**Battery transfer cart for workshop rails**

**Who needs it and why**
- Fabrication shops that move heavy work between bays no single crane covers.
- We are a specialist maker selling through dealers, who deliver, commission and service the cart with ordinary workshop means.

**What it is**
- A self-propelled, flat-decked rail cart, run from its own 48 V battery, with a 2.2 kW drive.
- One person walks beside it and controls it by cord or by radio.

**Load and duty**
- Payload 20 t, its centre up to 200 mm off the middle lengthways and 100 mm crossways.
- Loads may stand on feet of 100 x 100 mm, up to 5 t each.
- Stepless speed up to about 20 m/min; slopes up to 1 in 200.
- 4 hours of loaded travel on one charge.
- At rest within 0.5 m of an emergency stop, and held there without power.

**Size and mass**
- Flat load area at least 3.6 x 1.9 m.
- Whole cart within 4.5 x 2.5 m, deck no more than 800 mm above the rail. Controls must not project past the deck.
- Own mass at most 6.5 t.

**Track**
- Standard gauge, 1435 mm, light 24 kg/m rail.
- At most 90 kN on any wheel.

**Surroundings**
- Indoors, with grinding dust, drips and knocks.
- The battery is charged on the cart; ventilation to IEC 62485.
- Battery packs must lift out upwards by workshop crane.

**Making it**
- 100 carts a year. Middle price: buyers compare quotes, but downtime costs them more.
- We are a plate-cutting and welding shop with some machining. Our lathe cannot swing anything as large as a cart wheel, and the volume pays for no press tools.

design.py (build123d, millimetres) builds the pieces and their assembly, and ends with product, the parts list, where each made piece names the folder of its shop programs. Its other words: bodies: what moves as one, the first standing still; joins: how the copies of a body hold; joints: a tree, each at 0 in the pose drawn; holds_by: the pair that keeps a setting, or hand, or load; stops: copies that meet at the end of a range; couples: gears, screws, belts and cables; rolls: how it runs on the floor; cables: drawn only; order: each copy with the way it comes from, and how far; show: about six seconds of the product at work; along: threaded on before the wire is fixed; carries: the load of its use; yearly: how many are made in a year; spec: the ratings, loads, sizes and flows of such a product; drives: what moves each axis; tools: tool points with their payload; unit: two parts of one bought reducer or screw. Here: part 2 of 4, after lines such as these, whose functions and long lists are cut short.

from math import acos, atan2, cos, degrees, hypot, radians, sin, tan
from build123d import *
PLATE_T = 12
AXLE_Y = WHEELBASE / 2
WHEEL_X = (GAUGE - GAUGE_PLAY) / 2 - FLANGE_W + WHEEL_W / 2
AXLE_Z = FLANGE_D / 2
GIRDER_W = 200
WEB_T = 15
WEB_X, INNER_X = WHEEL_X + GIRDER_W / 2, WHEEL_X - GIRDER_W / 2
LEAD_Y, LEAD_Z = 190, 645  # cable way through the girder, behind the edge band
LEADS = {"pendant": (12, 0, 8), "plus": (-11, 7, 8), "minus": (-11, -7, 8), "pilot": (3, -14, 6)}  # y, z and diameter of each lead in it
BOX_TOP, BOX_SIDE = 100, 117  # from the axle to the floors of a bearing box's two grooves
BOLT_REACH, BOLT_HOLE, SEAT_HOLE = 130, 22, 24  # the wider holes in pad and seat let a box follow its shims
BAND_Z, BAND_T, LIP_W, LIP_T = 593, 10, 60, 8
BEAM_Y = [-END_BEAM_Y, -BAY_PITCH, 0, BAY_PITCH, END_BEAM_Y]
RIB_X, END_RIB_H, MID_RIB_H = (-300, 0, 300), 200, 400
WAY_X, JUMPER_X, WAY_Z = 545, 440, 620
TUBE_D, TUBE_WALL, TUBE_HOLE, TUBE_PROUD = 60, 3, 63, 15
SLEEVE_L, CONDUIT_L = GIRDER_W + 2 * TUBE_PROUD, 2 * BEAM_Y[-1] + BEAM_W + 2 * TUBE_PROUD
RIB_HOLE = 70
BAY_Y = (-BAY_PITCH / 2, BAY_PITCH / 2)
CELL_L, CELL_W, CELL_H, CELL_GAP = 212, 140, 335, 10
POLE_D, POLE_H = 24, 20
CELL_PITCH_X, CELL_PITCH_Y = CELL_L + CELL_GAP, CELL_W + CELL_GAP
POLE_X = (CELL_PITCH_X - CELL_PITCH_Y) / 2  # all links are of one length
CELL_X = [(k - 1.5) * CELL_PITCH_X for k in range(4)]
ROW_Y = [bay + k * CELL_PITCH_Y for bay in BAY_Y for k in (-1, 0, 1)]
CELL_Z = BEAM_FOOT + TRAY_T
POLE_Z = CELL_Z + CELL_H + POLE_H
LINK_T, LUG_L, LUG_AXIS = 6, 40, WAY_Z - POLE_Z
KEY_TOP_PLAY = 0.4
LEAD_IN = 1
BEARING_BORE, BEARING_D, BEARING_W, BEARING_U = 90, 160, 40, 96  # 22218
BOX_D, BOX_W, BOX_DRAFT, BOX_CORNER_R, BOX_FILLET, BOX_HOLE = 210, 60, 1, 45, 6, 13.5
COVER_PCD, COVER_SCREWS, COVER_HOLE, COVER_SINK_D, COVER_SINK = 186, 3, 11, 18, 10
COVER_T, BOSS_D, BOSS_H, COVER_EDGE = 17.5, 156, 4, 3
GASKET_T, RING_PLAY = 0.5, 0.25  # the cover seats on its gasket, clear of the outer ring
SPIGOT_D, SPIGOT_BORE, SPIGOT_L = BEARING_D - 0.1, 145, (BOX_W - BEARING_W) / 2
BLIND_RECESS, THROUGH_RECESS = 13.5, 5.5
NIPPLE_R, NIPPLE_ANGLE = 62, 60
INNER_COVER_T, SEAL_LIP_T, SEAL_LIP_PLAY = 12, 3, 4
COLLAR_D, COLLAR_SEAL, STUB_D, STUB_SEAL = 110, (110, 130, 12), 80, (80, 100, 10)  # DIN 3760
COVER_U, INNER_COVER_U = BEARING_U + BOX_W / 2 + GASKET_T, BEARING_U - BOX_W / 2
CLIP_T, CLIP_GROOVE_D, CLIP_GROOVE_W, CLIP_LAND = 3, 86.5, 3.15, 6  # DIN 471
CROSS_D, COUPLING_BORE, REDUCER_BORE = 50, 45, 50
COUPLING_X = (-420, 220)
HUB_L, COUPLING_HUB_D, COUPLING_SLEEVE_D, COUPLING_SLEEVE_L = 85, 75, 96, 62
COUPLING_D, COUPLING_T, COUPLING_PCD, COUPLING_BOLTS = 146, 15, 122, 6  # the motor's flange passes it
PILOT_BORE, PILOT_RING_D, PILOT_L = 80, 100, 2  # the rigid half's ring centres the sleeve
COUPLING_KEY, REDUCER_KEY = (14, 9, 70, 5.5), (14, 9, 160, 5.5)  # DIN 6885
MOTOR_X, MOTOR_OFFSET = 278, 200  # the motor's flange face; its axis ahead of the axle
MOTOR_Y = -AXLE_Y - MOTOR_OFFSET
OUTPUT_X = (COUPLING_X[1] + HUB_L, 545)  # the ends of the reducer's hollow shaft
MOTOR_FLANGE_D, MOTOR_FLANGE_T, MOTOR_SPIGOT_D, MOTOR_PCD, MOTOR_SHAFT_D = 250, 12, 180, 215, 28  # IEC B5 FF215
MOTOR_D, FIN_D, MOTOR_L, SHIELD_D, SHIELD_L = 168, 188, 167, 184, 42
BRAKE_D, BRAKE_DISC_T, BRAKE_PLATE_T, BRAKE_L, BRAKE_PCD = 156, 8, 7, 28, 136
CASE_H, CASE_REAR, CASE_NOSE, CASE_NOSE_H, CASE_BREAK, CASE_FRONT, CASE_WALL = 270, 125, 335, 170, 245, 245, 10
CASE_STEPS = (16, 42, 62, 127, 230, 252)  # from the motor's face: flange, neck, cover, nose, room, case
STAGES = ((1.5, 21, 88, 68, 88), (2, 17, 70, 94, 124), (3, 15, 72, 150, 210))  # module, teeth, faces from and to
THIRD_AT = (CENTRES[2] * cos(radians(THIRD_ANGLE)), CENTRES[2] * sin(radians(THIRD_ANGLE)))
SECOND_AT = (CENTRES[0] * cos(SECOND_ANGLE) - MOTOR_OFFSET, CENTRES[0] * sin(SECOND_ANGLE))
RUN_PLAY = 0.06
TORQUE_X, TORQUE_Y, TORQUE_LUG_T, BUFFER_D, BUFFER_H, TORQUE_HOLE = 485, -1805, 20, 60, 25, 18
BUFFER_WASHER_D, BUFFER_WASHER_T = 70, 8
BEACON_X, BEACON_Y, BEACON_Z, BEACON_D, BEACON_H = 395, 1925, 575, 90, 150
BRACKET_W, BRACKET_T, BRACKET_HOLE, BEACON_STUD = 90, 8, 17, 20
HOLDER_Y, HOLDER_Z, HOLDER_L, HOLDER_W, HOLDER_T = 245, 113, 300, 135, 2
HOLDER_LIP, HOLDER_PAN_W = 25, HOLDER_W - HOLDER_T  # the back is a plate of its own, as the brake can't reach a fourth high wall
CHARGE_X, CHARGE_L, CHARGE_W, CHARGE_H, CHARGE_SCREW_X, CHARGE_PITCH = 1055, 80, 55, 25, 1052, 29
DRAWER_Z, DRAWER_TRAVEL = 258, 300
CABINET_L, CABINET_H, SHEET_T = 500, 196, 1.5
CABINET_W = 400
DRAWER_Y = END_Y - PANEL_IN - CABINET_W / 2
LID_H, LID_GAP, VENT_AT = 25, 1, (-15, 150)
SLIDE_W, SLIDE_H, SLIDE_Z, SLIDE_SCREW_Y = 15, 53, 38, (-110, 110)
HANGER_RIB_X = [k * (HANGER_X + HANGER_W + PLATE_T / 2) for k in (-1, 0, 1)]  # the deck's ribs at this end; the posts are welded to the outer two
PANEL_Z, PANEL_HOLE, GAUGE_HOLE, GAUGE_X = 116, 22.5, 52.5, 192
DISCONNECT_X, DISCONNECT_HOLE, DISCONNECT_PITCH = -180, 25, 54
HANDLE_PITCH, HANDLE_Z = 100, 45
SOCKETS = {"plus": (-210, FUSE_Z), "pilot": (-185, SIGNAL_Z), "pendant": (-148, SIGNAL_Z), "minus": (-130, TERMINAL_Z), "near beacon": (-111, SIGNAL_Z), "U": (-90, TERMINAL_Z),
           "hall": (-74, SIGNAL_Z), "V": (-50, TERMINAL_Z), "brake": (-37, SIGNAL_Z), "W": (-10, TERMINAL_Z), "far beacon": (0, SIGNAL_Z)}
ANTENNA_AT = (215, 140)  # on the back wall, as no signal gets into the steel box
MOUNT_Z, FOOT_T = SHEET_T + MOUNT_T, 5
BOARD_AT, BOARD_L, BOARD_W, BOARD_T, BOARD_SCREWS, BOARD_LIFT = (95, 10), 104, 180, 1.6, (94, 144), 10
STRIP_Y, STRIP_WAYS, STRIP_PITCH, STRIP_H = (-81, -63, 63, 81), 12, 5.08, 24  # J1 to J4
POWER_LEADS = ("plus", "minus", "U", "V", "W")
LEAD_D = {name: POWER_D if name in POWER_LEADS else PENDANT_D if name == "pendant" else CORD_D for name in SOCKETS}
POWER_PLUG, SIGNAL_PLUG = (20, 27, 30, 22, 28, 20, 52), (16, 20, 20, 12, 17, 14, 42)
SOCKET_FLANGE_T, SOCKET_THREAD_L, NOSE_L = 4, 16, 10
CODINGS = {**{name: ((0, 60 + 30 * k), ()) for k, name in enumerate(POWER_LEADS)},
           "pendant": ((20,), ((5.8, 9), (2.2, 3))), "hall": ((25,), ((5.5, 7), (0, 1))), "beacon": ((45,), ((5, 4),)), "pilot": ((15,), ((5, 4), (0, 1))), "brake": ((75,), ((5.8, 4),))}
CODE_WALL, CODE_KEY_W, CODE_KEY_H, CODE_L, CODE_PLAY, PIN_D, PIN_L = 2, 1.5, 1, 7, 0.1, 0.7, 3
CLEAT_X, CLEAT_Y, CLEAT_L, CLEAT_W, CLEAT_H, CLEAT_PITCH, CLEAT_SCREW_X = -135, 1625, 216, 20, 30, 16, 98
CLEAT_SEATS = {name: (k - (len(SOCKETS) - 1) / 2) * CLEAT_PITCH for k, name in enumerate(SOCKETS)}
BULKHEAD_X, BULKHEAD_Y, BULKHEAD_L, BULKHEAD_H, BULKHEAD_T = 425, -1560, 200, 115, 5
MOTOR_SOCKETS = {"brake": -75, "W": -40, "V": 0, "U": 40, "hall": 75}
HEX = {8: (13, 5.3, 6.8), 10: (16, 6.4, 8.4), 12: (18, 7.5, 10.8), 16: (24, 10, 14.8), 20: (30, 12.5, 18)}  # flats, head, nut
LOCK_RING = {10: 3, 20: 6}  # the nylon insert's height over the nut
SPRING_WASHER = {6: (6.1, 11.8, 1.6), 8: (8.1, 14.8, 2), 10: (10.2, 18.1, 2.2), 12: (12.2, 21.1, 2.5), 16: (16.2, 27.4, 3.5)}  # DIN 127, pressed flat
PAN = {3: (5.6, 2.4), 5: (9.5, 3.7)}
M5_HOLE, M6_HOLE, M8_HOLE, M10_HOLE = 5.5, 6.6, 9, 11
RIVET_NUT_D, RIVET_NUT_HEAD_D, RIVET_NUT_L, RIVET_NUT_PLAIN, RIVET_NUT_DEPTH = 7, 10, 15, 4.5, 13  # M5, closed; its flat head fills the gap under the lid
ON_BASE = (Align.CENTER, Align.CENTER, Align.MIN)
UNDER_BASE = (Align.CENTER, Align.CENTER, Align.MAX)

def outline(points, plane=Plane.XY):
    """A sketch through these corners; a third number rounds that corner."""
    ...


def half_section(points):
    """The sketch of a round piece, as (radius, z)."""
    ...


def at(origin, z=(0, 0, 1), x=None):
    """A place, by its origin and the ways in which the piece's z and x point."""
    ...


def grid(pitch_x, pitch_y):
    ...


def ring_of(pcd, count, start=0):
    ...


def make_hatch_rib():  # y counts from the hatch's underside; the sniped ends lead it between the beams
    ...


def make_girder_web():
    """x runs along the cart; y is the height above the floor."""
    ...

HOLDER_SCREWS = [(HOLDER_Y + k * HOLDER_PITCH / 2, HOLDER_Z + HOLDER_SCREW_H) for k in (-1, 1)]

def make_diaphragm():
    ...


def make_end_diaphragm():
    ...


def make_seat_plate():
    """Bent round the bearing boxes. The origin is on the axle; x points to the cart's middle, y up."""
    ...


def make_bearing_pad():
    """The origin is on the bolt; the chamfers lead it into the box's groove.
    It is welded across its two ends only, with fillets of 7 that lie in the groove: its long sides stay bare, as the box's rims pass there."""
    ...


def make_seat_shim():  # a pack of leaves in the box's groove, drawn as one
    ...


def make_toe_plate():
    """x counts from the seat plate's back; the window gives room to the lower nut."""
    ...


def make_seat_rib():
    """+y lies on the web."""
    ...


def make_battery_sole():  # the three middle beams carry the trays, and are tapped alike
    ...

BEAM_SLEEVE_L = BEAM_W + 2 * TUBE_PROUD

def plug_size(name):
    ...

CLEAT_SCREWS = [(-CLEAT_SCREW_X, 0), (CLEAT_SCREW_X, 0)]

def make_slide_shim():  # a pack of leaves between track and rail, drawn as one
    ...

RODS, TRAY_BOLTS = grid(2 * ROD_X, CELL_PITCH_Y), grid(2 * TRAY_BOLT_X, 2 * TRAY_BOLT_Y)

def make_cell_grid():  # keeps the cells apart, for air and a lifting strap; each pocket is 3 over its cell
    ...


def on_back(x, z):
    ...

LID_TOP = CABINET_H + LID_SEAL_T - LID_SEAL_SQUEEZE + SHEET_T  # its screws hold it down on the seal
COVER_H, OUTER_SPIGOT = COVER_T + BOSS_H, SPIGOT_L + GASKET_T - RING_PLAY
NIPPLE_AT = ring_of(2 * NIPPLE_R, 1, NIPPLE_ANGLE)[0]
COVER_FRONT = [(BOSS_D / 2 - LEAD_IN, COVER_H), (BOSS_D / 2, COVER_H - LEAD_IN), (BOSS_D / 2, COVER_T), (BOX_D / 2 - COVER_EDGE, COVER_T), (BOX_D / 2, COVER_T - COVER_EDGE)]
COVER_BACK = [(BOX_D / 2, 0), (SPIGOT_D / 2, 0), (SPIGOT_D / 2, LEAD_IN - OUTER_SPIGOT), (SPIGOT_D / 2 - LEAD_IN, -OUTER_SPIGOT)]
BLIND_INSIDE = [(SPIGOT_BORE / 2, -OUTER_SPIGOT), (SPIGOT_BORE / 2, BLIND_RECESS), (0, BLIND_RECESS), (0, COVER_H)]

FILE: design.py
THROUGH_INSIDE = [(SPIGOT_BORE / 2, -OUTER_SPIGOT), (SPIGOT_BORE / 2, THROUGH_RECESS), (STUB_SEAL[1] / 2 + LEAD_IN, THROUGH_RECESS), (STUB_SEAL[1] / 2, THROUGH_RECESS + LEAD_IN),
                  (STUB_SEAL[1] / 2, THROUGH_RECESS + STUB_SEAL[2]), ((STUB_D + SEAL_LIP_PLAY) / 2, THROUGH_RECESS + STUB_SEAL[2]), ((STUB_D + SEAL_LIP_PLAY) / 2, COVER_H)]


def outer_cover(inside):
    with BuildPart() as part:
        revolve(half_section([*COVER_FRONT, *COVER_BACK, *inside]), Axis.Z)
        with Locations(*[(x, y, COVER_T) for x, y in ring_of(COVER_PCD, COVER_SCREWS)]):
            CounterBoreHole(COVER_HOLE / 2, COVER_SINK_D / 2, COVER_SINK)
        with Locations(NIPPLE_AT):
            Hole(8 / 2)  # M8 x 1
    return part.part


def make_blind_cover():
    return outer_cover(BLIND_INSIDE)


def make_through_cover():
    return outer_cover(THROUGH_INSIDE)


SEAL_SEAT = SEAL_LIP_T - INNER_COVER_T
INNER_BACK = [(BOX_D / 2, LEAD_IN - INNER_COVER_T), (BOX_D / 2 - LEAD_IN, -INNER_COVER_T)]
INNER_SPIGOT = [(SPIGOT_D / 2 - LEAD_IN, SPIGOT_L), (SPIGOT_D / 2, SPIGOT_L - LEAD_IN), (SPIGOT_D / 2, 0), (BOX_D / 2, 0)]
INNER_INSIDE = [(SPIGOT_BORE / 2, SPIGOT_L), (SPIGOT_BORE / 2, SEAL_SEAT + COLLAR_SEAL[2]), (COLLAR_SEAL[1] / 2 + LEAD_IN, SEAL_SEAT + COLLAR_SEAL[2]), (COLLAR_SEAL[1] / 2, SEAL_SEAT + COLLAR_SEAL[2] - LEAD_IN),
                (COLLAR_SEAL[1] / 2, SEAL_SEAT), ((COLLAR_D + SEAL_LIP_PLAY) / 2, SEAL_SEAT), ((COLLAR_D + SEAL_LIP_PLAY) / 2, -INNER_COVER_T)]


def make_inner_cover():
    """Between box and wheel. The cover screws pass through the box into it."""
    with BuildPart() as part:
        revolve(half_section([*INNER_SPIGOT, *INNER_BACK, *reversed(INNER_INSIDE)]), Axis.Z)
        with Locations(*ring_of(COVER_PCD, COVER_SCREWS)):
            Hole(10 / 2)  # M10
    return part.part


def make_cover_gasket():
    with BuildPart() as part:
        Cylinder(BOX_D / 2 - LEAD_IN, GASKET_T)
        Hole(BEARING_D / 2 + LEAD_IN)
        with Locations(*ring_of(COVER_PCD, COVER_SCREWS)):
            Hole(COVER_HOLE / 2)
    return part.part


# ---------------------------------------------------------------- standard parts


def turned(points):
    with BuildPart() as part:
        revolve(half_section(points), Axis.Z)
    return part.part


def ring(bore, d, start, end):
    return turned([(bore / 2, start), (d / 2, start), (d / 2, end), (bore / 2, end)])


def hexagon(flats, height):
    corner, edge = flats / 2 / cos(radians(30)), 0.062 * flats
    with BuildPart() as part:
        with BuildSketch():
            RegularPolygon(flats / 2, 6, major_radius=False)
        extrude(amount=height)
        revolve(half_section([(0, 0), (flats / 2 - 0.02, 0), (corner + 0.02, edge), (corner + 0.02, height - edge), (flats / 2 - 0.02, height), (0, height)]), Axis.Z, mode=Mode.INTERSECT)
    return part.part


def shank(d, length):
    tip = min(0.6, 0.12 * d)
    return [(d / 2, 0), (d / 2, tip - length), (d / 2 - tip, -length), (0, -length)]


def hex_bolt(d, length):  # ISO 4017
    with BuildPart() as part:
        add(hexagon(*HEX[d][:2]))
        revolve(half_section([(0, 0), *shank(d, length)]), Axis.Z)
    return part.part


def hex_nut(d, height=None):  # ISO 4032, or ISO 4035 with its height
    with BuildPart() as part:
        add(hexagon(HEX[d][0], height or HEX[d][2]))
        Hole(d / 2)
    return part.part


def lock_nut(d):  # ISO 7040
    flats, _, height = HEX[d]
    with BuildPart() as part:
        add(hexagon(flats, height))
        with Locations((0, 0, height)):
            Cone(0.47 * flats, 0.4 * flats, LOCK_RING[d], align=ON_BASE)
        Hole(d / 2)
    return part.part


def spring_washer(d):
    bore, out, thickness = SPRING_WASHER[d]
    return ring(bore, out, 0, thickness)


def over_washer(d):
    return Pos(0, 0, SPRING_WASHER[d][2])


def cap_screw(d, length, head, key):  # ISO 4762
    with BuildPart() as part:
        revolve(half_section([(0, d), (head / 2 - d / 10, d), (head / 2, d - d / 10), (head / 2, 0), *shank(d, length)]), Axis.Z)
        with BuildSketch(Plane.XY.offset(d)):
            RegularPolygon(key / 2, 6, major_radius=False)
        extrude(amount=-0.55 * d, mode=Mode.SUBTRACT)
    return part.part


def pan_screw(d, length):  # ISO 7045
    head, height = PAN[d]
    with BuildPart() as part:
        revolve(half_section([(0, height), (0.3 * head, height), (head / 2, 0.45 * height), (head / 2, 0), *shank(d, length)]), Axis.Z)
        with Locations((0, 0, height)):
            for turn in (0, 90):
                Box(0.55 * head, 0.18 * d, 0.6 * height, rotation=(0, 0, turn), align=UNDER_BASE, mode=Mode.SUBTRACT)
    return part.part


def key(size):  # DIN 6885 A, along z, its foot at x = 0
    width, height, length, _ = size
    with BuildPart() as part:
        with BuildSketch(Plane((0, 0, 0), x_dir=(0, 0, 1), z_dir=(1, 0, 0))):
            SlotOverall(length, width)
        extrude(amount=height)
    return part.part


def lip_seal(size):  # DIN 3760, its back at z = 0; the rubber case is 0.3 over its seat
    bore, out, width = size[0] / 2, (size[1] + 0.3) / 2, size[2]
    return turned([(out, 0), (out, width), (out - 2, width), (out - 2, 2), (bore + 3, 2), (bore + 3, width - 1), (bore + 1, width - 1), (bore, width - 3), (bore, width - 4), (bore + 1, 0)])


RACE_R, RACE_FACE = 73, 55  # the outer ring's sphere; the inner ring's shoulder


def make_bearing_inner():
    """With its two rows of rollers, drawn as one band."""
    half, cage = BEARING_W / 2, BEARING_W / 2 - 3
    with BuildPart() as part:
        Sphere(RACE_R - RUN_PLAY / 2)
        revolve(half_section([(BEARING_BORE / 2, 2 - half), (BEARING_BORE / 2 + 2, -half), (RACE_FACE, -half), (RACE_FACE, -cage), (RACE_R, -cage),
                              (RACE_R, cage), (RACE_FACE, cage), (RACE_FACE, half), (BEARING_BORE / 2 + 2, half), (BEARING_BORE / 2, half - 2)]), Axis.Z, mode=Mode.INTERSECT)
    return part.part


def make_bearing_outer():
    with BuildPart() as part:
        Cylinder(BEARING_D / 2, BEARING_W)
        chamfer(part.edges().filter_by(GeomType.CIRCLE), 2)
        Sphere(RACE_R, mode=Mode.SUBTRACT)
    return part.part


def make_circlip():
    with BuildPart() as part:
        with BuildSketch():
            with Locations((-1.5, 0)):
                Circle(CLIP_GROOVE_D / 2 + 6.5)
            Circle(CLIP_GROOVE_D / 2, mode=Mode.SUBTRACT)
            Rectangle(CLIP_GROOVE_D, 8, align=(Align.MIN, Align.CENTER), mode=Mode.SUBTRACT)
        extrude(amount=CLIP_T)
    return part.part


def make_grease_nipple():
    with BuildPart() as part:
        add(hexagon(9, 3))
        revolve(half_section([(0, 10), (2, 10), (3.3, 8), (2.3, 6), (2.3, 3), (4, 3), *shank(8, 6)]), Axis.Z)
    return part.part


def make_angled_nipple():  # its tip points to +x
    with BuildPart() as part:
        add(hexagon(9, 12.5))
        revolve(half_section([(0, 0), *shank(8, 6)]), Axis.Z)
        with Locations(at((0, 0, 8.5), (1, 0, 0))):
            add(turned([(0, 13), (2, 13), (3.3, 11), (2.3, 9), (2.3, 0), (0, 0)]))
    return part.part


EYE_COLLAR_H = 10


def lifting_eye():
    with BuildPart() as part:
        revolve(half_section([(0, EYE_COLLAR_H), (8, EYE_COLLAR_H), (12.5, 6), (12.5, 0), (0, 0)]), Axis.Z)
        with Locations((0, 0, 24)):
            Torus(17.5, 5, rotation=(0, 90, 0))
    return part.part


def make_eye_bolt():
    with BuildPart() as part:
        add(lifting_eye())
        revolve(half_section([(0, 0), *shank(10, 17)]), Axis.Z)
    return part.part


def make_eye_nut():
    with BuildPart() as part:
        add(lifting_eye())
        Cylinder(10 / 2, 2 * EYE_COLLAR_H, align=ON_BASE, mode=Mode.SUBTRACT)  # M10
    return part.part


def set_screw(d, length, key):  # ISO 4026
    with BuildPart() as part:
        revolve(half_section([(0, 0), *shank(d, length)]), Axis.Z)
        with BuildSketch():
            RegularPolygon(key / 2, 6, major_radius=False)
        extrude(amount=-0.39 * length, mode=Mode.SUBTRACT)
    return part.part


def hub_keyway(bore, size):
    """The width of a hub's keyway, and its reach from the axis."""
    return size[0], bore / 2 - size[3] + size[1] + KEY_TOP_PLAY


def coupling_half(face, back):
    """A keyed hub with its flange; z counts from the flange's face."""
    width, reach = hub_keyway(COUPLING_BORE, COUPLING_KEY)
    with BuildPart() as part:
        revolve(half_section([*face, (COUPLING_D / 2, 0), (COUPLING_D / 2, COUPLING_T - 1), (COUPLING_D / 2 - 1, COUPLING_T), *back,
                              (COUPLING_HUB_D / 2, HUB_L, 2), (COUPLING_BORE / 2 + LEAD_IN / 2, HUB_L), (COUPLING_BORE / 2, HUB_L - LEAD_IN / 2)]), Axis.Z)
        Box(reach, width, HUB_L, align=(Align.MIN, Align.CENTER, Align.MIN), mode=Mode.SUBTRACT)
        with Locations(*ring_of(COUPLING_PCD, COUPLING_BOLTS)):
            Hole(M10_HOLE / 2)
    return part.part


def make_coupling_half():
    """The flexible half, on a wheel's shaft: toothed hub and sleeve. These two meshes are the cross shaft's only hinges."""
    seat, floor = PILOT_RING_D / 2, PILOT_L + 0.5
    return coupling_half([(COUPLING_BORE / 2, 0), (PILOT_BORE / 2 - LEAD_IN, 0), (PILOT_BORE / 2 - LEAD_IN, floor), (seat, floor), (seat, 0)],
                         [(COUPLING_SLEEVE_D / 2, COUPLING_T), (COUPLING_SLEEVE_D / 2, COUPLING_SLEEVE_L, 4), (COUPLING_HUB_D / 2, COUPLING_SLEEVE_L)])


def make_rigid_half():
    """In one piece, on the cross shaft."""
    seat = (PILOT_RING_D - RUN_PLAY) / 2
    return coupling_half([(COUPLING_BORE / 2, 0), (PILOT_BORE / 2, 0), (PILOT_BORE / 2, -PILOT_L), (seat - LEAD_IN / 2, -PILOT_L), (seat, LEAD_IN / 2 - PILOT_L), (seat, 0)],
                         [(COUPLING_HUB_D / 2, COUPLING_T, 4)])


# ---------------------------------------------------------------- reducer and motor: z counts from the motor's flange face, y is up

INPUT_AT = (-MOTOR_OFFSET, 0)
NECK, COVER_IN, COVER_OUT, NOSE_END, ROOM_END, CASE_END = CASE_STEPS
OUTPUT_Z = [x - MOTOR_X for x in OUTPUT_X]
INPUT_BEARING, LAY_BEARING, OUTPUT_BEARING = (40, 68, 15), (25, 52, 15), (70, 110, 20)  # 6008, NJ 205 and 6014
LAY_RACE_D, LAY_RIB_D, LAY_OUTER_RIB_D, LAY_ROLLER_L = 31.5, 34.7, 43.8, 9  # NJ 205
INPUT_SEAL, OUTPUT_SEAL = (40, 55, 7), (70, 85, 8)  # DIN 3760, flush in the mouths of their bores, lips toward the oil
OUTPUT_BOSS_H, MOTOR_RECESS = 10, 5
FRONT_BEARING, REAR_BEARING = (30, 62, 16), (25, 52, 15)  # 6206 and 6205
MOTOR_KEY = (8, 7, 50, 4)
EYE_AT = (-215, CASE_H / 2, 185)
RATING_PLATE, RATING_PLATE_AT = (62, 34, 1), (-CASE_NOSE, 10, 86)
CASE_SCREWS = [(x, side * (CASE_H / 2 - 14)) for x in (CASE_REAR - 14, 10, -90) for side in (-1, 1)]
MESH_GAP = 0.25  # the gears are drawn at their pitch circles, without teeth


def case_outline(inset=0, plane=Plane.XY):
    high, nose = CASE_H / 2 - inset, CASE_NOSE_H / 2 - inset / 2
    return outline([(CASE_REAR - inset, -high, 12), (CASE_REAR - inset, high, 12), (inset / 3 - CASE_BREAK, high, 90), (inset - CASE_NOSE, nose, 12), (inset - CASE_NOSE, -nose, 12), (inset / 3 - CASE_BREAK, -high, 90)], plane)


def body_outline(inset=0, plane=Plane.XY):
    high = CASE_H / 2 - inset
    return outline([(CASE_REAR - inset, -high, 12), (CASE_REAR - inset, high, 12), (inset - CASE_FRONT, high, 12), (inset - CASE_FRONT, -high, 12)], plane)


def make_reducer_case():
    with BuildPart() as part:
        extrude(case_outline(0, Plane.XY.offset(COVER_OUT)), NOSE_END - COVER_OUT)
        extrude(body_outline(0, Plane.XY.offset(NOSE_END)), CASE_END - NOSE_END)
        extrude(case_outline(CASE_WALL, Plane.XY.offset(COVER_OUT)), NOSE_END - COVER_OUT - CASE_WALL, mode=Mode.SUBTRACT)
        extrude(body_outline(CASE_WALL, Plane.XY.offset(NOSE_END - CASE_WALL)), ROOM_END - NOSE_END + CASE_WALL, mode=Mode.SUBTRACT)
        with Locations((0, 0, CASE_END)):
            Cylinder(OUTPUT_BEARING[1] / 2 + 12, OUTPUT_BOSS_H, align=ON_BASE)
        Hole(OUTPUT_SEAL[1] / 2)
        for place, (_, d, width) in ((SECOND_AT, LAY_BEARING), (THIRD_AT, LAY_BEARING), ((0, 0), OUTPUT_BEARING)):
            with Locations((*place, ROOM_END)):
                Cylinder(d / 2, width, align=ON_BASE, mode=Mode.SUBTRACT)
        lug = at((TORQUE_Y + AXLE_Y, 0, TORQUE_X - MOTOR_X), (0, 1, 0))
        with BuildSketch(Plane(lug)):  # torque lug
            Circle(BUFFER_WASHER_D / 2)
            Rectangle(-TORQUE_Y - AXLE_Y - CASE_FRONT, BUFFER_WASHER_D, align=(Align.MIN, Align.CENTER))
            Circle(TORQUE_HOLE / 2, mode=Mode.SUBTRACT)
        extrude(amount=TORQUE_LUG_T / 2, both=True)
        with Locations(at(EYE_AT, (0, 1, 0))):
            Cylinder(16, 22, align=UNDER_BASE)
            Hole(10 / 2, 19)  # M10
        with Locations(at((-CASE_NOSE, -50, 86), (-1, 0, 0))):  # oil plug
            Cylinder(9, 3, align=ON_BASE)
            add(hexagon(8, 5), mode=Mode.SUBTRACT)
    return part.part


def make_rating_plate():
    """On the reducer's nose, with four drive rivets."""
    height, width, thickness = RATING_PLATE
    with BuildPart() as part:
        with BuildSketch():
            RectangleRounded(height, width, 2)
        extrude(amount=thickness)
        with Locations(*[(x, y, thickness) for x, y in grid(height - 8, width - 8)]):
            Cone(2, 1, 1, align=ON_BASE)
    return part.part


def make_reducer_cover():
    """With the flange that takes the motor."""
    with BuildPart() as part:
        extrude(case_outline(0, Plane.XY.offset(COVER_IN)), COVER_OUT - COVER_IN)
        with Locations(INPUT_AT):
            add(turned([(0, 0), (MOTOR_FLANGE_D / 2, 0), (MOTOR_FLANGE_D / 2, NECK), (MOTOR_FLANGE_D / 2 - 8, NECK), (MOTOR_FLANGE_D / 2 - 2, COVER_IN), (0, COVER_IN)]))
            Cylinder(MOTOR_SPIGOT_D / 2, MOTOR_RECESS, align=ON_BASE, mode=Mode.SUBTRACT)
            Hole(INPUT_SEAL[1] / 2)
            with Locations(*ring_of(MOTOR_PCD, 4, 45)):
                Cylinder(12 / 2, 22, align=ON_BASE, mode=Mode.SUBTRACT)  # M12
        with Locations((0, 0, COVER_IN)):
            Cylinder(OUTPUT_BEARING[1] / 2 + 12, OUTPUT_BOSS_H, align=UNDER_BASE)
            with Locations(*CASE_SCREWS):  # the heads of the screws that close the case
                add(hexagon(*HEX[8][:2]), rotation=(180, 0, 0))
        Hole(OUTPUT_SEAL[1] / 2)
        for place, (_, d, width) in ((INPUT_AT, INPUT_BEARING), (SECOND_AT, LAY_BEARING), (THIRD_AT, LAY_BEARING), ((0, 0), OUTPUT_BEARING)):
            with Locations((*place, COVER_OUT)):
                Cylinder(d / 2, width, align=UNDER_BASE, mode=Mode.SUBTRACT)
    return part.part


def gear(stage, wheel):
    """The corners of a stage's pinion (0) or wheel (1)."""
    module, *teeth, start, end = STAGES[stage]
    r = module * teeth[wheel] / 2 - MESH_GAP
    return [(r, start), (r, end)]


def lay_shaft(first, second, core):
    journal, width = (LAY_BEARING[0] - RUN_PLAY) / 2, LAY_BEARING[2] - 1
    start, end = COVER_OUT + RUN_PLAY, ROOM_END - RUN_PLAY
    gears = [p for corners in (first, second) for p in ((core, corners[0][1]), *corners, (core, corners[1][1]))]
    return turned([(0, start - width), (journal, start - width), (journal, start), (core, start), *gears, (core, end), (journal, end), (journal, end + width), (0, end + width)])


def make_second_shaft():
    return lay_shaft(gear(0, 1), gear(1, 0), 15)


def make_third_shaft():
    return lay_shaft(gear(1, 1), gear(2, 0), 17)


def make_output_shaft():
    journal, core, wheel = (OUTPUT_BEARING[0] - RUN_PLAY) / 2, 40, gear(2, 1)
    start, end = COVER_OUT + RUN_PLAY, ROOM_END - RUN_PLAY
    width, reach = hub_keyway(REDUCER_BORE, REDUCER_KEY)
    with BuildPart() as part:
        revolve(half_section([(REDUCER_BORE / 2, OUTPUT_Z[0]), (journal, OUTPUT_Z[0]), (journal, start), (core, start), (core, wheel[0][1]), *wheel, (core, wheel[1][1]), (core, end), (journal, end), (journal, OUTPUT_Z[1]), (REDUCER_BORE / 2 + LEAD_IN, OUTPUT_Z[1]), (REDUCER_BORE / 2, OUTPUT_Z[1] - LEAD_IN)]), Axis.Z)
        Box(reach, width, OUTPUT_Z[1], align=(Align.MIN, Align.CENTER, Align.MIN), mode=Mode.SUBTRACT)
    return part.part


def make_input_pinion():
    journal, pinion, shoulder = (INPUT_BEARING[0] - RUN_PLAY) / 2, gear(0, 0), COVER_OUT + RUN_PLAY
    width, reach = hub_keyway(MOTOR_SHAFT_D, MOTOR_KEY)
    with BuildPart() as part:
        revolve(half_section([(0, 61), (MOTOR_SHAFT_D / 2, 61), (MOTOR_SHAFT_D / 2, 5), (journal, 5), (journal, shoulder), (journal + 3, shoulder), (journal + 3, shoulder + 4), (pinion[0][0], shoulder + 4), pinion[1], (0, pinion[1][1])]), Axis.Z)
        Box(reach, width, 61, align=(Align.MIN, Align.CENTER, Align.MIN), mode=Mode.SUBTRACT)
    return part.part


def ball_bearing(size):
    bore, d, width = size
    low, high = bore / 2 + (d - bore) / 6, d / 2 - (d - bore) / 6
    return turned([(bore / 2, 0), (low, 0), (low, 1), (high, 1), (high, 0), (d / 2, 0), (d / 2, width), (high, width), (high, width - 1), (low, width - 1), (low, width), (bore / 2, width)])


def make_lay_bearing():
    """A cylindrical roller bearing, its rollers drawn as one band. The inner ring's rib, at z = 0, faces the gears"""
    bore, d, width = LAY_BEARING
    near, far = (width - LAY_ROLLER_L) / 2, (width + LAY_ROLLER_L) / 2
    return turned([(bore / 2, 0), (LAY_RIB_D / 2, 0), (LAY_RIB_D / 2, near), (LAY_OUTER_RIB_D / 2, near), (LAY_OUTER_RIB_D / 2, 0), (d / 2, 0),
                   (d / 2, width), (LAY_OUTER_RIB_D / 2, width), (LAY_OUTER_RIB_D / 2, far), (LAY_RACE_D / 2, far), (LAY_RACE_D / 2, width), (bore / 2, width)])


def oil_seal(size):
    """Its lip lies on one of the reducer's journals."""
    bore, d, width = size
    return lip_seal((bore - RUN_PLAY, d, width))


STATOR_D, STATOR_BORE, STACK, AIR_GAP = 152, 96, (-135, -50), 0.7
MOTOR_END = -MOTOR_L - SHIELD_L
BRAKE_PLATE_Z = MOTOR_END - BRAKE_DISC_T
BRAKE_Z = BRAKE_PLATE_Z - BRAKE_PLATE_T - 0.3
LEAD_BOSS_Z, LEAD_BOSS_Y, PHASE_PITCH = -142, 102, 12
FRONT_SHOULDER, REAR_SHOULDER = -6 - FRONT_BEARING[2], MOTOR_END + 6 + REAR_BEARING[2]
HALL_R, HALL_H, HALL_GAP, SENSOR_RING_T = 42, 20, 2, 6
SENSOR_RING_Z = REAR_SHOULDER + HALL_H + HALL_GAP
SPRING_PCD, SPRING_D, SPRING_L = 62, 10, 18


def make_motor_housing():
    with BuildPart() as part:
        revolve(half_section([(FRONT_BEARING[0] / 2 + 0.5, 4), (MOTOR_SPIGOT_D / 2 - RUN_PLAY / 2, 4), (MOTOR_SPIGOT_D / 2 - RUN_PLAY / 2, 0), (MOTOR_FLANGE_D / 2, 0), (MOTOR_FLANGE_D / 2, -MOTOR_FLANGE_T, 2), (MOTOR_D / 2, -MOTOR_FLANGE_T),
                              (MOTOR_D / 2, -MOTOR_L), (STATOR_D / 2, -MOTOR_L), (STATOR_D / 2, FRONT_SHOULDER), (FRONT_BEARING[1] / 2, FRONT_SHOULDER), (FRONT_BEARING[1] / 2, -6), (FRONT_BEARING[0] / 2 + 0.5, -6)]), Axis.Z)
        with BuildSketch(Plane.XY.offset(-MOTOR_L)):  # cooling fins
            with PolarLocations((MOTOR_D + FIN_D) / 4 - 1, 32, 360 / 64):
                Rectangle((FIN_D - MOTOR_D) / 2 + 2, 6)
        extrude(amount=MOTOR_L - 28)
        with Locations(at((0, LEAD_BOSS_Y, LEAD_BOSS_Z), (0, 1, 0))):  # the leads leave here
            Box(46, 36, LEAD_BOSS_Y - MOTOR_D / 2 + 4, align=UNDER_BASE)
        with Locations(*ring_of(MOTOR_PCD, 4, 45)):
            Hole(14.5 / 2)
    return part.part


def make_motor_shield():
    with BuildPart() as part:
        revolve(half_section([(STATOR_D / 2, -MOTOR_L), (SHIELD_D / 2, -MOTOR_L, 2), (SHIELD_D / 2, MOTOR_END, 5), (REAR_BEARING[0] / 2 + 0.5, MOTOR_END), (REAR_BEARING[0] / 2 + 0.5, MOTOR_END + 6),
                              (REAR_BEARING[1] / 2, MOTOR_END + 6), (REAR_BEARING[1] / 2, REAR_SHOULDER), (STATOR_D / 2, REAR_SHOULDER)]), Axis.Z)
        with Locations(*[(x, y, MOTOR_END) for x, y in ring_of(BRAKE_PCD, 6)]):
            Cylinder(6 / 2, 14, align=ON_BASE, mode=Mode.SUBTRACT)  # M6
    return part.part


def make_motor_stator():  # the stack with its end windings
    bore, out, (start, end) = STATOR_BORE / 2, STATOR_D / 2, STACK
    return turned([(bore, start), (bore + 4, start), (bore + 4, start - 22, 6), (out - 6, start - 22, 6), (out - 6, start), (out, start), (out, end), (out - 6, end), (out - 6, end + 22, 6), (bore + 4, end + 22, 6), (bore + 4, end), (bore, end)])


def make_motor_rotor():  # shaft, magnets and key; before the Hall sensors a steel disc with a ferrite Y30 ring, poled like the rotor
    front, rear, magnets = (FRONT_BEARING[0] - RUN_PLAY) / 2, (REAR_BEARING[0] - RUN_PLAY) / 2, STATOR_BORE / 2 - AIR_GAP
    width, height, length, depth = MOTOR_KEY
    with BuildPart() as part:
        revolve(half_section([(0, 60), (MOTOR_SHAFT_D / 2 - 1, 60), (MOTOR_SHAFT_D / 2, 59), (MOTOR_SHAFT_D / 2, 5), (front, 5), (front, FRONT_SHOULDER - RUN_PLAY), (18, FRONT_SHOULDER - RUN_PLAY), (18, STACK[1]), (magnets, STACK[1]), (magnets, STACK[0]),
                              (16, STACK[0]), (16, SENSOR_RING_Z + SENSOR_RING_T), (magnets, SENSOR_RING_Z + SENSOR_RING_T), (magnets, SENSOR_RING_Z), (16, SENSOR_RING_Z),
                              (16, REAR_SHOULDER + RUN_PLAY), (rear, REAR_SHOULDER + RUN_PLAY), (rear, BRAKE_Z - BRAKE_L + 4), (0, BRAKE_Z - BRAKE_L + 4)]), Axis.Z)
        with Locations((MOTOR_SHAFT_D / 2 - depth, 0, 8 + length / 2)):
            add(key(MOTOR_KEY))
    return part.part


def make_hall_board():  # three Hall sensors on a ring
    with BuildPart() as part:
        add(ring(60, 110, 0, 2))
        with PolarLocations(HALL_R, 3):
            Box(4, 4, HALL_H, align=ON_BASE)
    return part.part


def make_brake_disc():  # with its toothed hub
    bore = (REAR_BEARING[0] - RUN_PLAY) / 2
    return turned([(bore, -1), (40, -1), (40, -RUN_PLAY), (60, -RUN_PLAY), (60, RUN_PLAY - BRAKE_DISC_T), (40, RUN_PLAY - BRAKE_DISC_T), (40, 1 - BRAKE_DISC_T), (20, 1 - BRAKE_DISC_T), (20, -20), (bore, -20)])


def make_brake_plate():
    with BuildPart() as part:
        add(ring(46, BRAKE_D, -BRAKE_PLATE_T, 0))
        with Locations(*ring_of(BRAKE_PCD, 6)):
            Hole(10.4 / 2)
    return part.part


COIL = (80, 116, 18)
RELEASE_PCD = 130


def make_brake_body():
    """The magnet, on six hollow pillars."""
    with BuildPart() as part:
        revolve(half_section([(22, 0), (BRAKE_D / 2, 0), (BRAKE_D / 2, -BRAKE_L, 3), (22, -BRAKE_L)]), Axis.Z)
        add(ring(*COIL[:2], -COIL[2], 0), mode=Mode.SUBTRACT)
        with Locations(*ring_of(SPRING_PCD, 6, 30)):
            Hole(SPRING_D / 2 + 0.2, SPRING_L + BRAKE_Z + BRAKE_PLATE_T - BRAKE_PLATE_Z)
        with Locations(*ring_of(BRAKE_PCD, 6)):
            Cylinder(10 / 2, MOTOR_END - BRAKE_Z, align=ON_BASE)
            Hole(M6_HOLE / 2)
        with Locations(*[(x, y, -BRAKE_L - HEX[8][1]) for x, y in ring_of(RELEASE_PCD, 2, 90)]):  # two screws draw the plate back, to tow the cart
            add(hexagon(*HEX[8][:2]))
    return part.part


# ---------------------------------------------------------------- battery and electrics


def make_cell():
    with BuildPart() as part:
        with BuildSketch():
            RectangleRounded(CELL_L, CELL_W, 6)
        extrude(amount=CELL_H)
        with Locations((-POLE_X, 0, CELL_H), (POLE_X, 0, CELL_H)):
            Cylinder(POLE_D / 2, POLE_H, align=ON_BASE)
        with Locations((0, 30, CELL_H)):  # vent
            Cylinder(15, 12, align=ON_BASE)
        with Locations((-POLE_X, 0, CELL_H + POLE_H), (POLE_X, 0, CELL_H + POLE_H)):
            Hole(10 / 2, 18)  # M10
    return part.part


def make_cell_link():  # with its two captive bolts
    with BuildPart() as part:
        with BuildSketch():
            SlotCenterToCenter(CELL_PITCH_Y, POLE_D + 2)
        extrude(amount=LINK_T)
        with Locations((-CELL_PITCH_Y / 2, 0, LINK_T), (CELL_PITCH_Y / 2, 0, LINK_T)):
            add(hex_bolt(10, 20))
    return part.part


def make_battery_lug():  # with its captive bolt
    with BuildPart() as part:
        with BuildSketch():
            with Locations(((LUG_L - POLE_D / 2) / 2, 0)):
                SlotOverall(LUG_L + POLE_D / 2, POLE_D)
        extrude(amount=LINK_T)
        with Locations(at((LUG_L, 0, LUG_AXIS), (1, 0, 0))):
            Cylinder(7, 22, align=UNDER_BASE)
        with Locations((0, 0, LINK_T)):
            add(hex_bolt(10, 20))
    return part.part


FUSE_CUBE, FUSE_CUBE_H, CHARGE_FUSE_Y = 22, 34, 30


def make_terminal_fuse():  # on the plus pole: one fuse for the main lead, one for the charging lead
    with BuildPart() as part:
        add(make_battery_lug())
        with Locations((LUG_L - FUSE_CUBE / 2, 0), (0, CHARGE_FUSE_Y)):
            Box(FUSE_CUBE, FUSE_CUBE, FUSE_CUBE_H, align=ON_BASE)
        with Locations((0, POLE_D / 2 - 4)):
            Box(FUSE_CUBE, CHARGE_FUSE_Y - POLE_D / 2, LINK_T, align=(Align.CENTER, Align.MIN, Align.MIN))
    return part.part


def housed(unit, along):
    """A unit on a foot plate that stands out at both ends, along x (0) or y (1)."""
    _, (length, width, height), holes = unit
    with BuildPart() as part:
        with BuildSketch():
            RectangleRounded(length, width, 4)
            with Locations(*holes):
                Circle(M5_HOLE / 2, mode=Mode.SUBTRACT)
        extrude(amount=FOOT_T)
        with BuildSketch():
            RectangleRounded(length - 34 * (1 - along), width - 34 * along, 4)
        extrude(amount=height)
    return part.part


STUD_D, STUD_PROUD = 16, 7
CONTROLLER_STUDS = {**{name: (SOCKETS[name][0], -115) for name in ("minus", "U", "V", "W")}, "plus": (-65, -45)}
CONTACTOR_STUDS, FUSE_STUDS = [(-105, 45), (-65, 45)], [(-210, -127), (-210, -43)]


def with_studs(unit, along, studs, top):
    (x, y), (_, _, height), _ = unit
    with BuildPart() as part:
        add(housed(unit, along))
        with Locations(*[(sx - x, sy - y, height) for sx, sy in studs]):
            Cylinder(STUD_D / 2, top + STUD_PROUD - MOUNT_Z - height, align=ON_BASE)
    return part.part


def make_slide_track():
    """x points from the box to the hanger, y out of the cart. A peg ends the runner's stroke, the back wall stops it when shut."""
    with BuildPart() as part:
        with Locations((SLIDE_W / 2 + 1, 0, 0)):
            Box(SLIDE_W - 2, CABINET_W, SLIDE_H)
        with Locations((0, 3, 0)):
            with Locations((6.5, 0, 0)):
                Box(5.2, CABINET_W, SLIDE_H - 7.8, mode=Mode.SUBTRACT)
            Box(12, CABINET_W, SLIDE_H - 19, mode=Mode.SUBTRACT)
        with Locations((SLIDE_W / 2, PEG_Y, 0)):
            Box(5, PEG_L, 6)
        with Locations(*[at((SLIDE_W, y, 0), (1, 0, 0)) for y in SLIDE_SCREW_Y]):
            Hole(5 / 2, 6)  # M5
    return part.part


PEG_Y, PEG_L = 145, 10


def make_slide_runner():
    with BuildPart() as part:
        with Locations((0, 1.5, 0)):
            Box(5, CABINET_W - 3, SLIDE_H - 21, align=(Align.MIN, Align.CENTER, Align.CENTER))
            with Locations((6.5, 0, 0)):
                Box(5, CABINET_W - 3, SLIDE_H - 8)
        with Locations((7, PEG_Y - DRAWER_TRAVEL / 2 + 1, 0)):
            Box(4.4, DRAWER_TRAVEL + PEG_L + 2, 7, mode=Mode.SUBTRACT)
        with Locations(*[at((0, y, 0), (-1, 0, 0)) for y in SLIDE_SCREW_Y]):
            Hole(5 / 2, 6)  # M5
    return part.part

def make_slide_lever():
    with BuildPart() as part:
        with BuildSketch(Plane.YZ):
            with Locations((16, 0)):
                RectangleRounded(32, 20, 4)
        extrude(amount=9)
    return part.part


def make_handle():
    with BuildPart() as part:
        with BuildLine(Plane.XZ) as path:
            FilletPolyline((-HANDLE_PITCH / 2, 0), (-HANDLE_PITCH / 2, 30), (HANDLE_PITCH / 2, 30), (HANDLE_PITCH / 2, 0), radius=10)
        with BuildSketch():
            with Locations((-HANDLE_PITCH / 2, 0)):
                Circle(4)
        sweep(path=path.line)
        with Locations((-HANDLE_PITCH / 2, 0), (HANDLE_PITCH / 2, 0)):
            Cylinder(7, 10, align=ON_BASE)
            Cylinder(5 / 2, 9, align=ON_BASE, mode=Mode.SUBTRACT)  # M5
    return part.part


BUTTON_L, LEGEND_T, GAUGE_L = 40, 1.5, 45


def panel_device(head):
    """A 22 mm device, IEC 60947-5-1; z = 0 bears on the legend plate."""
    return turned([*head, (14.5, 5), (14.5, 0), (11, 0), (11, -BUTTON_L), (0, -BUTTON_L)])


def make_buzzer():
    with BuildPart() as part:
        add(panel_device([(0, 14), (14, 14, 2), (14, 5)]))
        with Locations((0, 0, 14)):  # sound slots
            with PolarLocations(7, 6):
                Box(2, 5, 2, align=UNDER_BASE, mode=Mode.SUBTRACT)
    return part.part


def make_battery_gauge():
    with BuildPart() as part:
        revolve(half_section([(0, 3), (23, 3), (23, 5), (29, 5, 2), (29, 0), (26, 0), (26, -GAUGE_L), (0, -GAUGE_L)]), Axis.Z)
        for y, width, height in ((9, 26, 6), (-2, 22, 10)):  # the windows of its bar and its figures
            with Locations((0, y, 3)):
                Box(width, height, 0.6, align=UNDER_BASE, mode=Mode.SUBTRACT)
    return part.part


def make_selector():
    """Pendant, off, radio."""
    with BuildPart() as part:
        add(panel_device([(0, 12), (12, 12), (12, 5)]))
        with BuildSketch(Plane.XY.offset(12)):
            SlotOverall(32, 8, rotation=60)
        extrude(amount=14)
    return part.part


def make_legend_plate():
    with BuildPart() as part:
        with BuildSketch():
            with Locations((0, 9)):
                RectangleRounded(30, 48, 2)
            Circle(PANEL_HOLE / 2, mode=Mode.SUBTRACT)
        extrude(amount=LEGEND_T)
        with Locations((0, 24, LEGEND_T)):  # the window for its label
            Box(25, 11, LEGEND_T / 3, align=UNDER_BASE, mode=Mode.SUBTRACT)
    return part.part


DISCONNECT_L, DISCONNECT_STUD = 88, 20
DISCONNECT_NOSE_D, DISCONNECT_NOSE_L, DISCONNECT_NOSE_BORE = DISCONNECT_HOLE - 0.5, 10, 14.5


def make_disconnect():  # its nose stands through the panel and guides the knob's stem
    with BuildPart() as part:
        with BuildSketch():
            RectangleRounded(70, 58, 6)
        extrude(amount=-DISCONNECT_L)
        with Locations(*[(k * DISCONNECT_STUD, 0, -DISCONNECT_L) for k in (-1, 1)]):
            Cylinder(STUD_D / 2, 15, align=UNDER_BASE)
        Hole(10 / 2, 18)  # M10
        with Locations(*ring_of(DISCONNECT_PITCH, 2)):
            Hole(5 / 2, 10)  # M5
        with BuildSketch():
            Circle(DISCONNECT_NOSE_D / 2)
            Circle(DISCONNECT_NOSE_BORE / 2, mode=Mode.SUBTRACT)
        extrude(amount=DISCONNECT_NOSE_L)
        chamfer(part.edges().group_by(Axis.Z)[-1], LEAD_IN)
    return part.part


def coding(kind, play=0):
    """A plug's keyed insert with its pins; with play, their room in the socket. The M12 keys are drawn as plain bars, and the power contacts left out"""
    (keys, pins), radius = CODINGS[kind], plug_size(kind)[3] / 2 - CODE_WALL + play
    with BuildPart() as part:
        with BuildSketch(Plane.XY.offset(NOSE_L + 1)):
            Circle(radius)
            for angle in keys:
                Rectangle(radius + CODE_KEY_H, CODE_KEY_W + 2 * play, rotation=angle, align=(Align.MIN, Align.CENTER))
        extrude(amount=-CODE_L - play)
        for circle, count in pins:
            with Locations(*[(x, y, NOSE_L + 1) for x, y in ring_of(circle, count)]):
                Cylinder(PIN_D / 2 + play, CODE_L + PIN_L + play, align=UNDER_BASE)
    return part.part


def socket(kind):
    """Its flange seals on the panel at z = 0; the lead is crimped and sealed in its tail."""
    thread_d, flats, behind, nose_d, *_ = plug_size(kind)
    tail, top = thread_d / 2 - 2, SOCKET_FLANGE_T + NOSE_L
    with BuildPart() as part:
        add(hexagon(flats, SOCKET_FLANGE_T))
        revolve(half_section([(0, top), (nose_d / 2, top), (nose_d / 2, 0), (thread_d / 2, 0), (thread_d / 2, -SOCKET_THREAD_L), (tail, -SOCKET_THREAD_L), (tail, -behind, 1), (0, -behind)]), Axis.Z)
        with Locations((0, 0, SOCKET_FLANGE_T)):
            add(coding(kind, CODE_PLAY), mode=Mode.SUBTRACT)
    return part.part


def plug(kind):
    """Its coupling ring seats on the socket's flange at z = 0. The ring turns on the body; they are drawn as one"""
    *_, nose_d, ring_d, body_d, length = plug_size(kind)
    room, ring_l = NOSE_L + 1, NOSE_L + 5
    with BuildPart() as part:
        revolve(half_section([(0, room), (nose_d / 2, room), (nose_d / 2, 0), (ring_d / 2, 0), (ring_d / 2, ring_l, 1), (body_d / 2, ring_l), (body_d / 2, length - 10), (body_d / 2 - 2, length), (0, length)]), Axis.Z)
        add(coding(kind))
    return part.part


def make_lead_cleat():  # two halves whose rubber inserts grip the leads, drawn as one
    with BuildPart() as part:
        with BuildSketch(Plane.XZ):
            RectangleRounded(CLEAT_L, CLEAT_H, 2)
            for name, x in CLEAT_SEATS.items():
                with Locations((x, 0)):
                    Circle(LEAD_D[name] / 2, mode=Mode.SUBTRACT)
        extrude(amount=CLEAT_W / 2, both=True)
        with Locations(*CLEAT_SCREWS):
            Hole(M6_HOLE / 2)
    return part.part


TUBE_SEAT = TUBE_D / 2 - TUBE_WALL
BUSH_OUTSIDE = [(TUBE_SEAT - 0.5, -14), (TUBE_SEAT + 0.5, -10), (TUBE_SEAT, -10), (TUBE_SEAT + 0.5, -5), (TUBE_SEAT, -5), (TUBE_SEAT, 0), (TUBE_D / 2 + 1, 0), (TUBE_D / 2 + 1, 3)]  # two ribs grip the bore


def make_tube_bush():  # keeps the cables off a tube's edge
    return turned([(TUBE_SEAT - 3, -14), *BUSH_OUTSIDE, (TUBE_SEAT - 3, 3, 2)])


def make_lead_grip():  # takes a pull on the pendant's or the connector's leads
    with BuildPart() as part:
        add(turned([(0, -14), *BUSH_OUTSIDE, (0, 3)]))
        for y, z, d in LEADS.values():
            with Locations((y, -z)):
                Hole(d / 2)
    return part.part


def make_rib_grommet():
    seat, half = RIB_HOLE / 2, PLATE_T / 2
    return turned([(seat - 7, half + 4, 3), (seat + 5, half + 4), (seat + 5, half), (seat, half), (seat, -half), (seat + 2, -half), (seat - 1, -half - 4), (seat - 7, -half - 4, 3)])


def make_antenna():
    return turned([(0, 16), (23, 16, 8), (23, 0), (8, 0), (8, -12), (0, -12)])


def make_terminal_strip():  # header and keyed plug
    with BuildPart() as part:
        Box(STRIP_WAYS * STRIP_PITCH + 2, 9, STRIP_H, align=ON_BASE)
        with Locations((0, 0, STRIP_H)):
            with GridLocations(STRIP_PITCH, 1, STRIP_WAYS, 1):
                Box(3, 3, 3, align=UNDER_BASE, mode=Mode.SUBTRACT)
    return part.part


def make_rivet_nut():
    with BuildPart() as part:
        Cylinder(RIVET_NUT_HEAD_D / 2, LID_GAP, align=ON_BASE)
        Cylinder(RIVET_NUT_D / 2, RIVET_NUT_L, align=UNDER_BASE)
        with Locations((0, 0, LID_GAP)):
            CounterBoreHole(5 / 2, M5_HOLE / 2, LID_GAP + RIVET_NUT_PLAIN, LID_GAP + RIVET_NUT_DEPTH)  # M5
    return part.part


def make_board_spacer():
    with BuildPart() as part:
        add(hexagon(5.5, BOARD_LIFT))
        revolve(half_section([(0, 0), *shank(3, 6)]), Axis.Z)
        with Locations((0, 0, BOARD_LIFT)):
            Hole(3 / 2, 7)  # M3
    return part.part


def make_beacon():
    """Its M16 stud ends in a keyed M12 socket."""
    nose = SIGNAL_PLUG[3] / 2
    with BuildPart() as part:
        revolve(half_section([(0, -BEACON_STUD - NOSE_L), (nose, -BEACON_STUD - NOSE_L), (nose, -BEACON_STUD), (8, -BEACON_STUD), (8, 0),
                              (BEACON_D / 2 + 3, 0), (BEACON_D / 2 + 3, 50), (BEACON_D / 2, 50), (BEACON_D / 2, BEACON_H, 36), (0, BEACON_H)]), Axis.Z)
        with Locations(at((0, 0, -BEACON_STUD), (0, 0, -1))):
            add(coding("beacon", CODE_PLAY), mode=Mode.SUBTRACT)
    return part.part


def make_charging_connector():
    """Its mouth is at -x."""
    with BuildPart() as part:
        Box(CHARGE_L, CHARGE_W, CHARGE_H, align=UNDER_BASE)
        fillet(part.edges().filter_by(Axis.X), 3)
        with Locations(*[(-CHARGE_L / 2, k * 13, -CHARGE_H / 2) for k in (-1, 1)]):
            Box(44, 21, 16, mode=Mode.SUBTRACT)
        with Locations(*[(CHARGE_X - CHARGE_SCREW_X, k * CHARGE_PITCH / 2) for k in (-1, 1)]):
            Hole(M6_HOLE / 2)
    return part.part


PENDANT_H, REMOTE_H = 150, 163


def make_pendant():
    """Forward, back and stop on its face; the speed knob on its side"""
    with BuildPart() as part:
        Box(54, 66, PENDANT_H, align=ON_BASE)
        fillet(part.edges(), 8)
        with Locations((0, 0, PENDANT_H)):
            Cone(11, 7, 20, align=ON_BASE)
        with Locations(at((0, -33, 60), (0, -1, 0))):
            Cylinder(11, 12, align=ON_BASE)
        for z, d, proud in ((35, 24, 5), (72, 24, 5), (115, 36, 18)):
            with Locations(at((-27, 0, z), (-1, 0, 0))):
                Cylinder(d / 2, proud, align=ON_BASE)
    return part.part


def make_remote():
    """Start, stop, forward, back, faster and slower."""
    with BuildPart() as part:
        Box(45, 49, REMOTE_H, align=ON_BASE)
        fillet(part.edges(), 7)
        with Locations((0, 10, REMOTE_H)):
            Cylinder(5, 50, align=ON_BASE)
        with Locations(at((-22.5, 0, 70), (-1, 0, 0))):
            with GridLocations(19, 26, 2, 3):
                Box(14, 18, 2, align=ON_BASE)
        with Locations(at((-22.5, 0, 138), (-1, 0, 0))):
            Cylinder(12, 7, align=ON_BASE)
    return part.part


# ---------------------------------------------------------------- places

SIDES = ENDS = (-1, 1)  # holder side first; drive end first
CORNERS = [(s, e) for e in ENDS for s in SIDES]
UP, DOWN = (0, 0, 1), (0, 0, -1)


def lengthwise(x, y=0, z=0, way=1):
    """An upright plate along the cart."""
    return at((x, y, z), (way, 0, 0), (0, way, 0))


def crosswise(y, x=0, z=0, way=1):
    """An upright plate across the cart."""
    return at((x, y, z), (0, -way, 0), (way, 0, 0))


def level(x, y, z, turn=0):
    return Pos(x, y, z) * Rot(0, 0, turn)


WEB_U = (GIRDER_W - WEB_T) / 2
SEATS = [at((s * WHEEL_X, e * AXLE_Y, AXLE_Z), (-e, 0, 0), (0, -e, 0)) for s, e in CORNERS]
AXLES = [at((s * WHEEL_X, e * AXLE_Y, AXLE_Z), (s, 0, 0), UP) for s, e in CORNERS]
# Each wheel has an outboard and an inboard bearing: z points away from the wheel, x to the cart's middle
BEARINGS = [(s, e, way * s) for s, e in CORNERS for way in (1, -1)]
BOXES = [at((s * WHEEL_X + way * BEARING_U, e * AXLE_Y, AXLE_Z), (-e, 0, 0), (0, -e, 0)) for s, e, way in BEARINGS]
HUBS = [at((s * WHEEL_X, e * AXLE_Y, AXLE_Z), (way, 0, 0), (0, -e, 0)) for s, e, way in BEARINGS]
THROUGH = (1, 3)  # the inboard bearings of the driven wheels; their angled nipples face the cart's end, past the reducer
COVERS = [hub * Pos(0, 0, COVER_U) * Rot(0, 0, 180 - NIPPLE_ANGLE if k in THROUGH else 0 if way * e < 0 else -2 * NIPPLE_ANGLE) for k, (hub, (_, e, way)) in enumerate(zip(HUBS, BEARINGS))]
BLIND = [k for k in range(len(BEARINGS)) if k not in THROUGH]
LUGS = [box * face for box in BOXES for face in (at((-BOLT_REACH, BOX_TOP, 0), (0, 1, 0), (1, 0, 0)), at((BOX_SIDE, -BOLT_REACH, 0), (1, 0, 0), (0, 1, 0)))]
FLIP = Rot(180, 0, 0)
CROSS = at((sum(COUPLING_X) / 2, -AXLE_Y, AXLE_Z), (1, 0, 0), UP)
HALVES = [at((x, -AXLE_Y, AXLE_Z), (way, 0, 0), UP) for x in COUPLING_X for way in (-1, 1)]
DRIVE = at((MOTOR_X, -AXLE_Y, AXLE_Z), (1, 0, 0), (0, 1, 0))
MOTOR = DRIVE * Pos(*INPUT_AT)
KEY_UP = Rot(0, 0, 90)
DRAWER = Pos(0, DRAWER_Y, DRAWER_Z)
SLIDES = [DRAWER * at((s * CABINET_L / 2, 0, SLIDE_Z), (0, 0, s), (s, 0, 0)) for s in SIDES]
BEACONS = [level(-e * BEACON_X, e * BEACON_Y, BEACON_Z, 90 + 90 * e) for e in ENDS]
HOLDER = level(-WEB_X - HOLDER_T - HOLDER_PAN_W / 2, HOLDER_Y, HOLDER_Z, -90)
PENDANT_AT, REMOTE_AT = (-885, 175, HOLDER_Z + HOLDER_T), (-935, 275, HOLDER_Z + HOLDER_T)
CLAMPS = [(0, bay + k * CELL_PITCH_Y / 2) for bay in BAY_Y for k in (-1, 1)]
LINKS = [level((a + b) / 2, y, POLE_Z) for y in ROW_Y for a, b in zip(CELL_X, CELL_X[1:])]
END_POLE = CELL_X[-1] + POLE_X
LINKS += [level(side * END_POLE, (ROW_Y[row] + ROW_Y[row + 1]) / 2, POLE_Z, 90) for row, side in ((0, 1), (1, -1), (3, -1), (4, 1))]
BATTERY_LUGS = [(-END_POLE, ROW_Y[0]), (END_POLE, ROW_Y[2]), (END_POLE, ROW_Y[3]), (-END_POLE, ROW_Y[5])]  # minus, the jumper's two, plus
TUBES = [(crosswise(0, WAY_X, WAY_Z), CONDUIT_L), *[(crosswise(y, x, WAY_Z), BEAM_SLEEVE_L) for x, y in [(JUMPER_X, 0), *[(-WAY_X, y) for y in BEAM_Y[2:]]]], (lengthwise(-WHEEL_X, LEAD_Y, LEAD_Z), SLEEVE_L)]
TUBE_ENDS = [place * turn * Pos(0, 0, length / 2) for place, length in TUBES for turn in (Pos(), FLIP)]
TRAY_BOLT_PLACES = [Pos(x, bay + y, CELL_Z) for bay in BAY_Y for x, y in TRAY_BOLTS]
GROMMETS = [lengthwise(RIB_X[-1], MOTOR_Y, WAY_Z), *[lengthwise(x, -MOTOR_Y, WAY_Z, -1 if x < 0 else 1) for x in HANGER_RIB_X]]
BULKHEAD = crosswise(BULKHEAD_Y, BULKHEAD_X, WAY_Z)
CLEAT = Pos(CLEAT_X, CLEAT_Y, WAY_Z)
# Each socket as its lead, its place and the thickness of its panel: those of the drawer, then those of the motor
PORTS = [*[(name, DRAWER * on_back(*place), SHEET_T) for name, place in SOCKETS.items()], *[(name, BULKHEAD * Pos(x, 0, BULKHEAD_T / 2), BULKHEAD_T) for name, x in MOTOR_SOCKETS.items()]]
POWER_PORTS, SIGNAL_PORTS = [port for port in PORTS if port[0] in POWER_LEADS], [port for port in PORTS if port[0] not in POWER_LEADS]
CODED = {kind: [place for name, place, _ in PORTS if name.split()[-1] == kind] for kind in CODINGS}
SMALL_FITTINGS = [DRAWER * on_back(*ANTENNA_AT), DRAWER * Pos(*VENT_AT, LID_TOP)]  # each is held by an M16 nut
MOTOR_BOLTS = [MOTOR * Pos(x, y, -MOTOR_FLANGE_T) * FLIP for x, y in ring_of(MOTOR_PCD, 4, 45)]
HOLDER_BOLTS = [at((-WEB_X - HOLDER_T, y, z), (-1, 0, 0)) for y, z in HOLDER_SCREWS]
CHARGE_SCREWS = [Pos(-CHARGE_SCREW_X, k * CHARGE_PITCH / 2, BAND_Z - CHARGE_H) * FLIP for k in (-1, 1)]
BUNDLE = [(240, MOTOR_Y, WAY_Z), (245, MOTOR_Y, 500), (215, MOTOR_Y, 375)]  # the leads drop to the motor
TIE_Z = (488, 420, 396)


def keyed(place, keyway):
    (_, _, _, depth), d, middle = keyway
    return place * Pos(d / 2 - depth, 0, middle)


def on_mount(unit):
    return DRAWER * Pos(*unit[0], MOUNT_Z)


def on_bundle(z):
    high, low = Vector(BUNDLE[1]), Vector(BUNDLE[2])
    return at(low + (high - low) * ((z - low.Z) / (high.Z - low.Z)), tuple(high - low), (0, 1, 0))


if __name__ == "__main__":
    web, diaphragm_, end_diaphragm, seat, pad, toe, seat_rib = make_girder_web(), make_diaphragm(), make_end_diaphragm(), make_seat_plate(), make_bearing_pad(), make_toe_plate(), make_seat_rib()
    seat_shim, slide_shim, hatch_rib, battery_sole, cell_grid, grommet = make_seat_shim(), make_slide_shim(), make_hatch_rib(), make_battery_sole(), make_cell_grid(), make_rib_grommet()
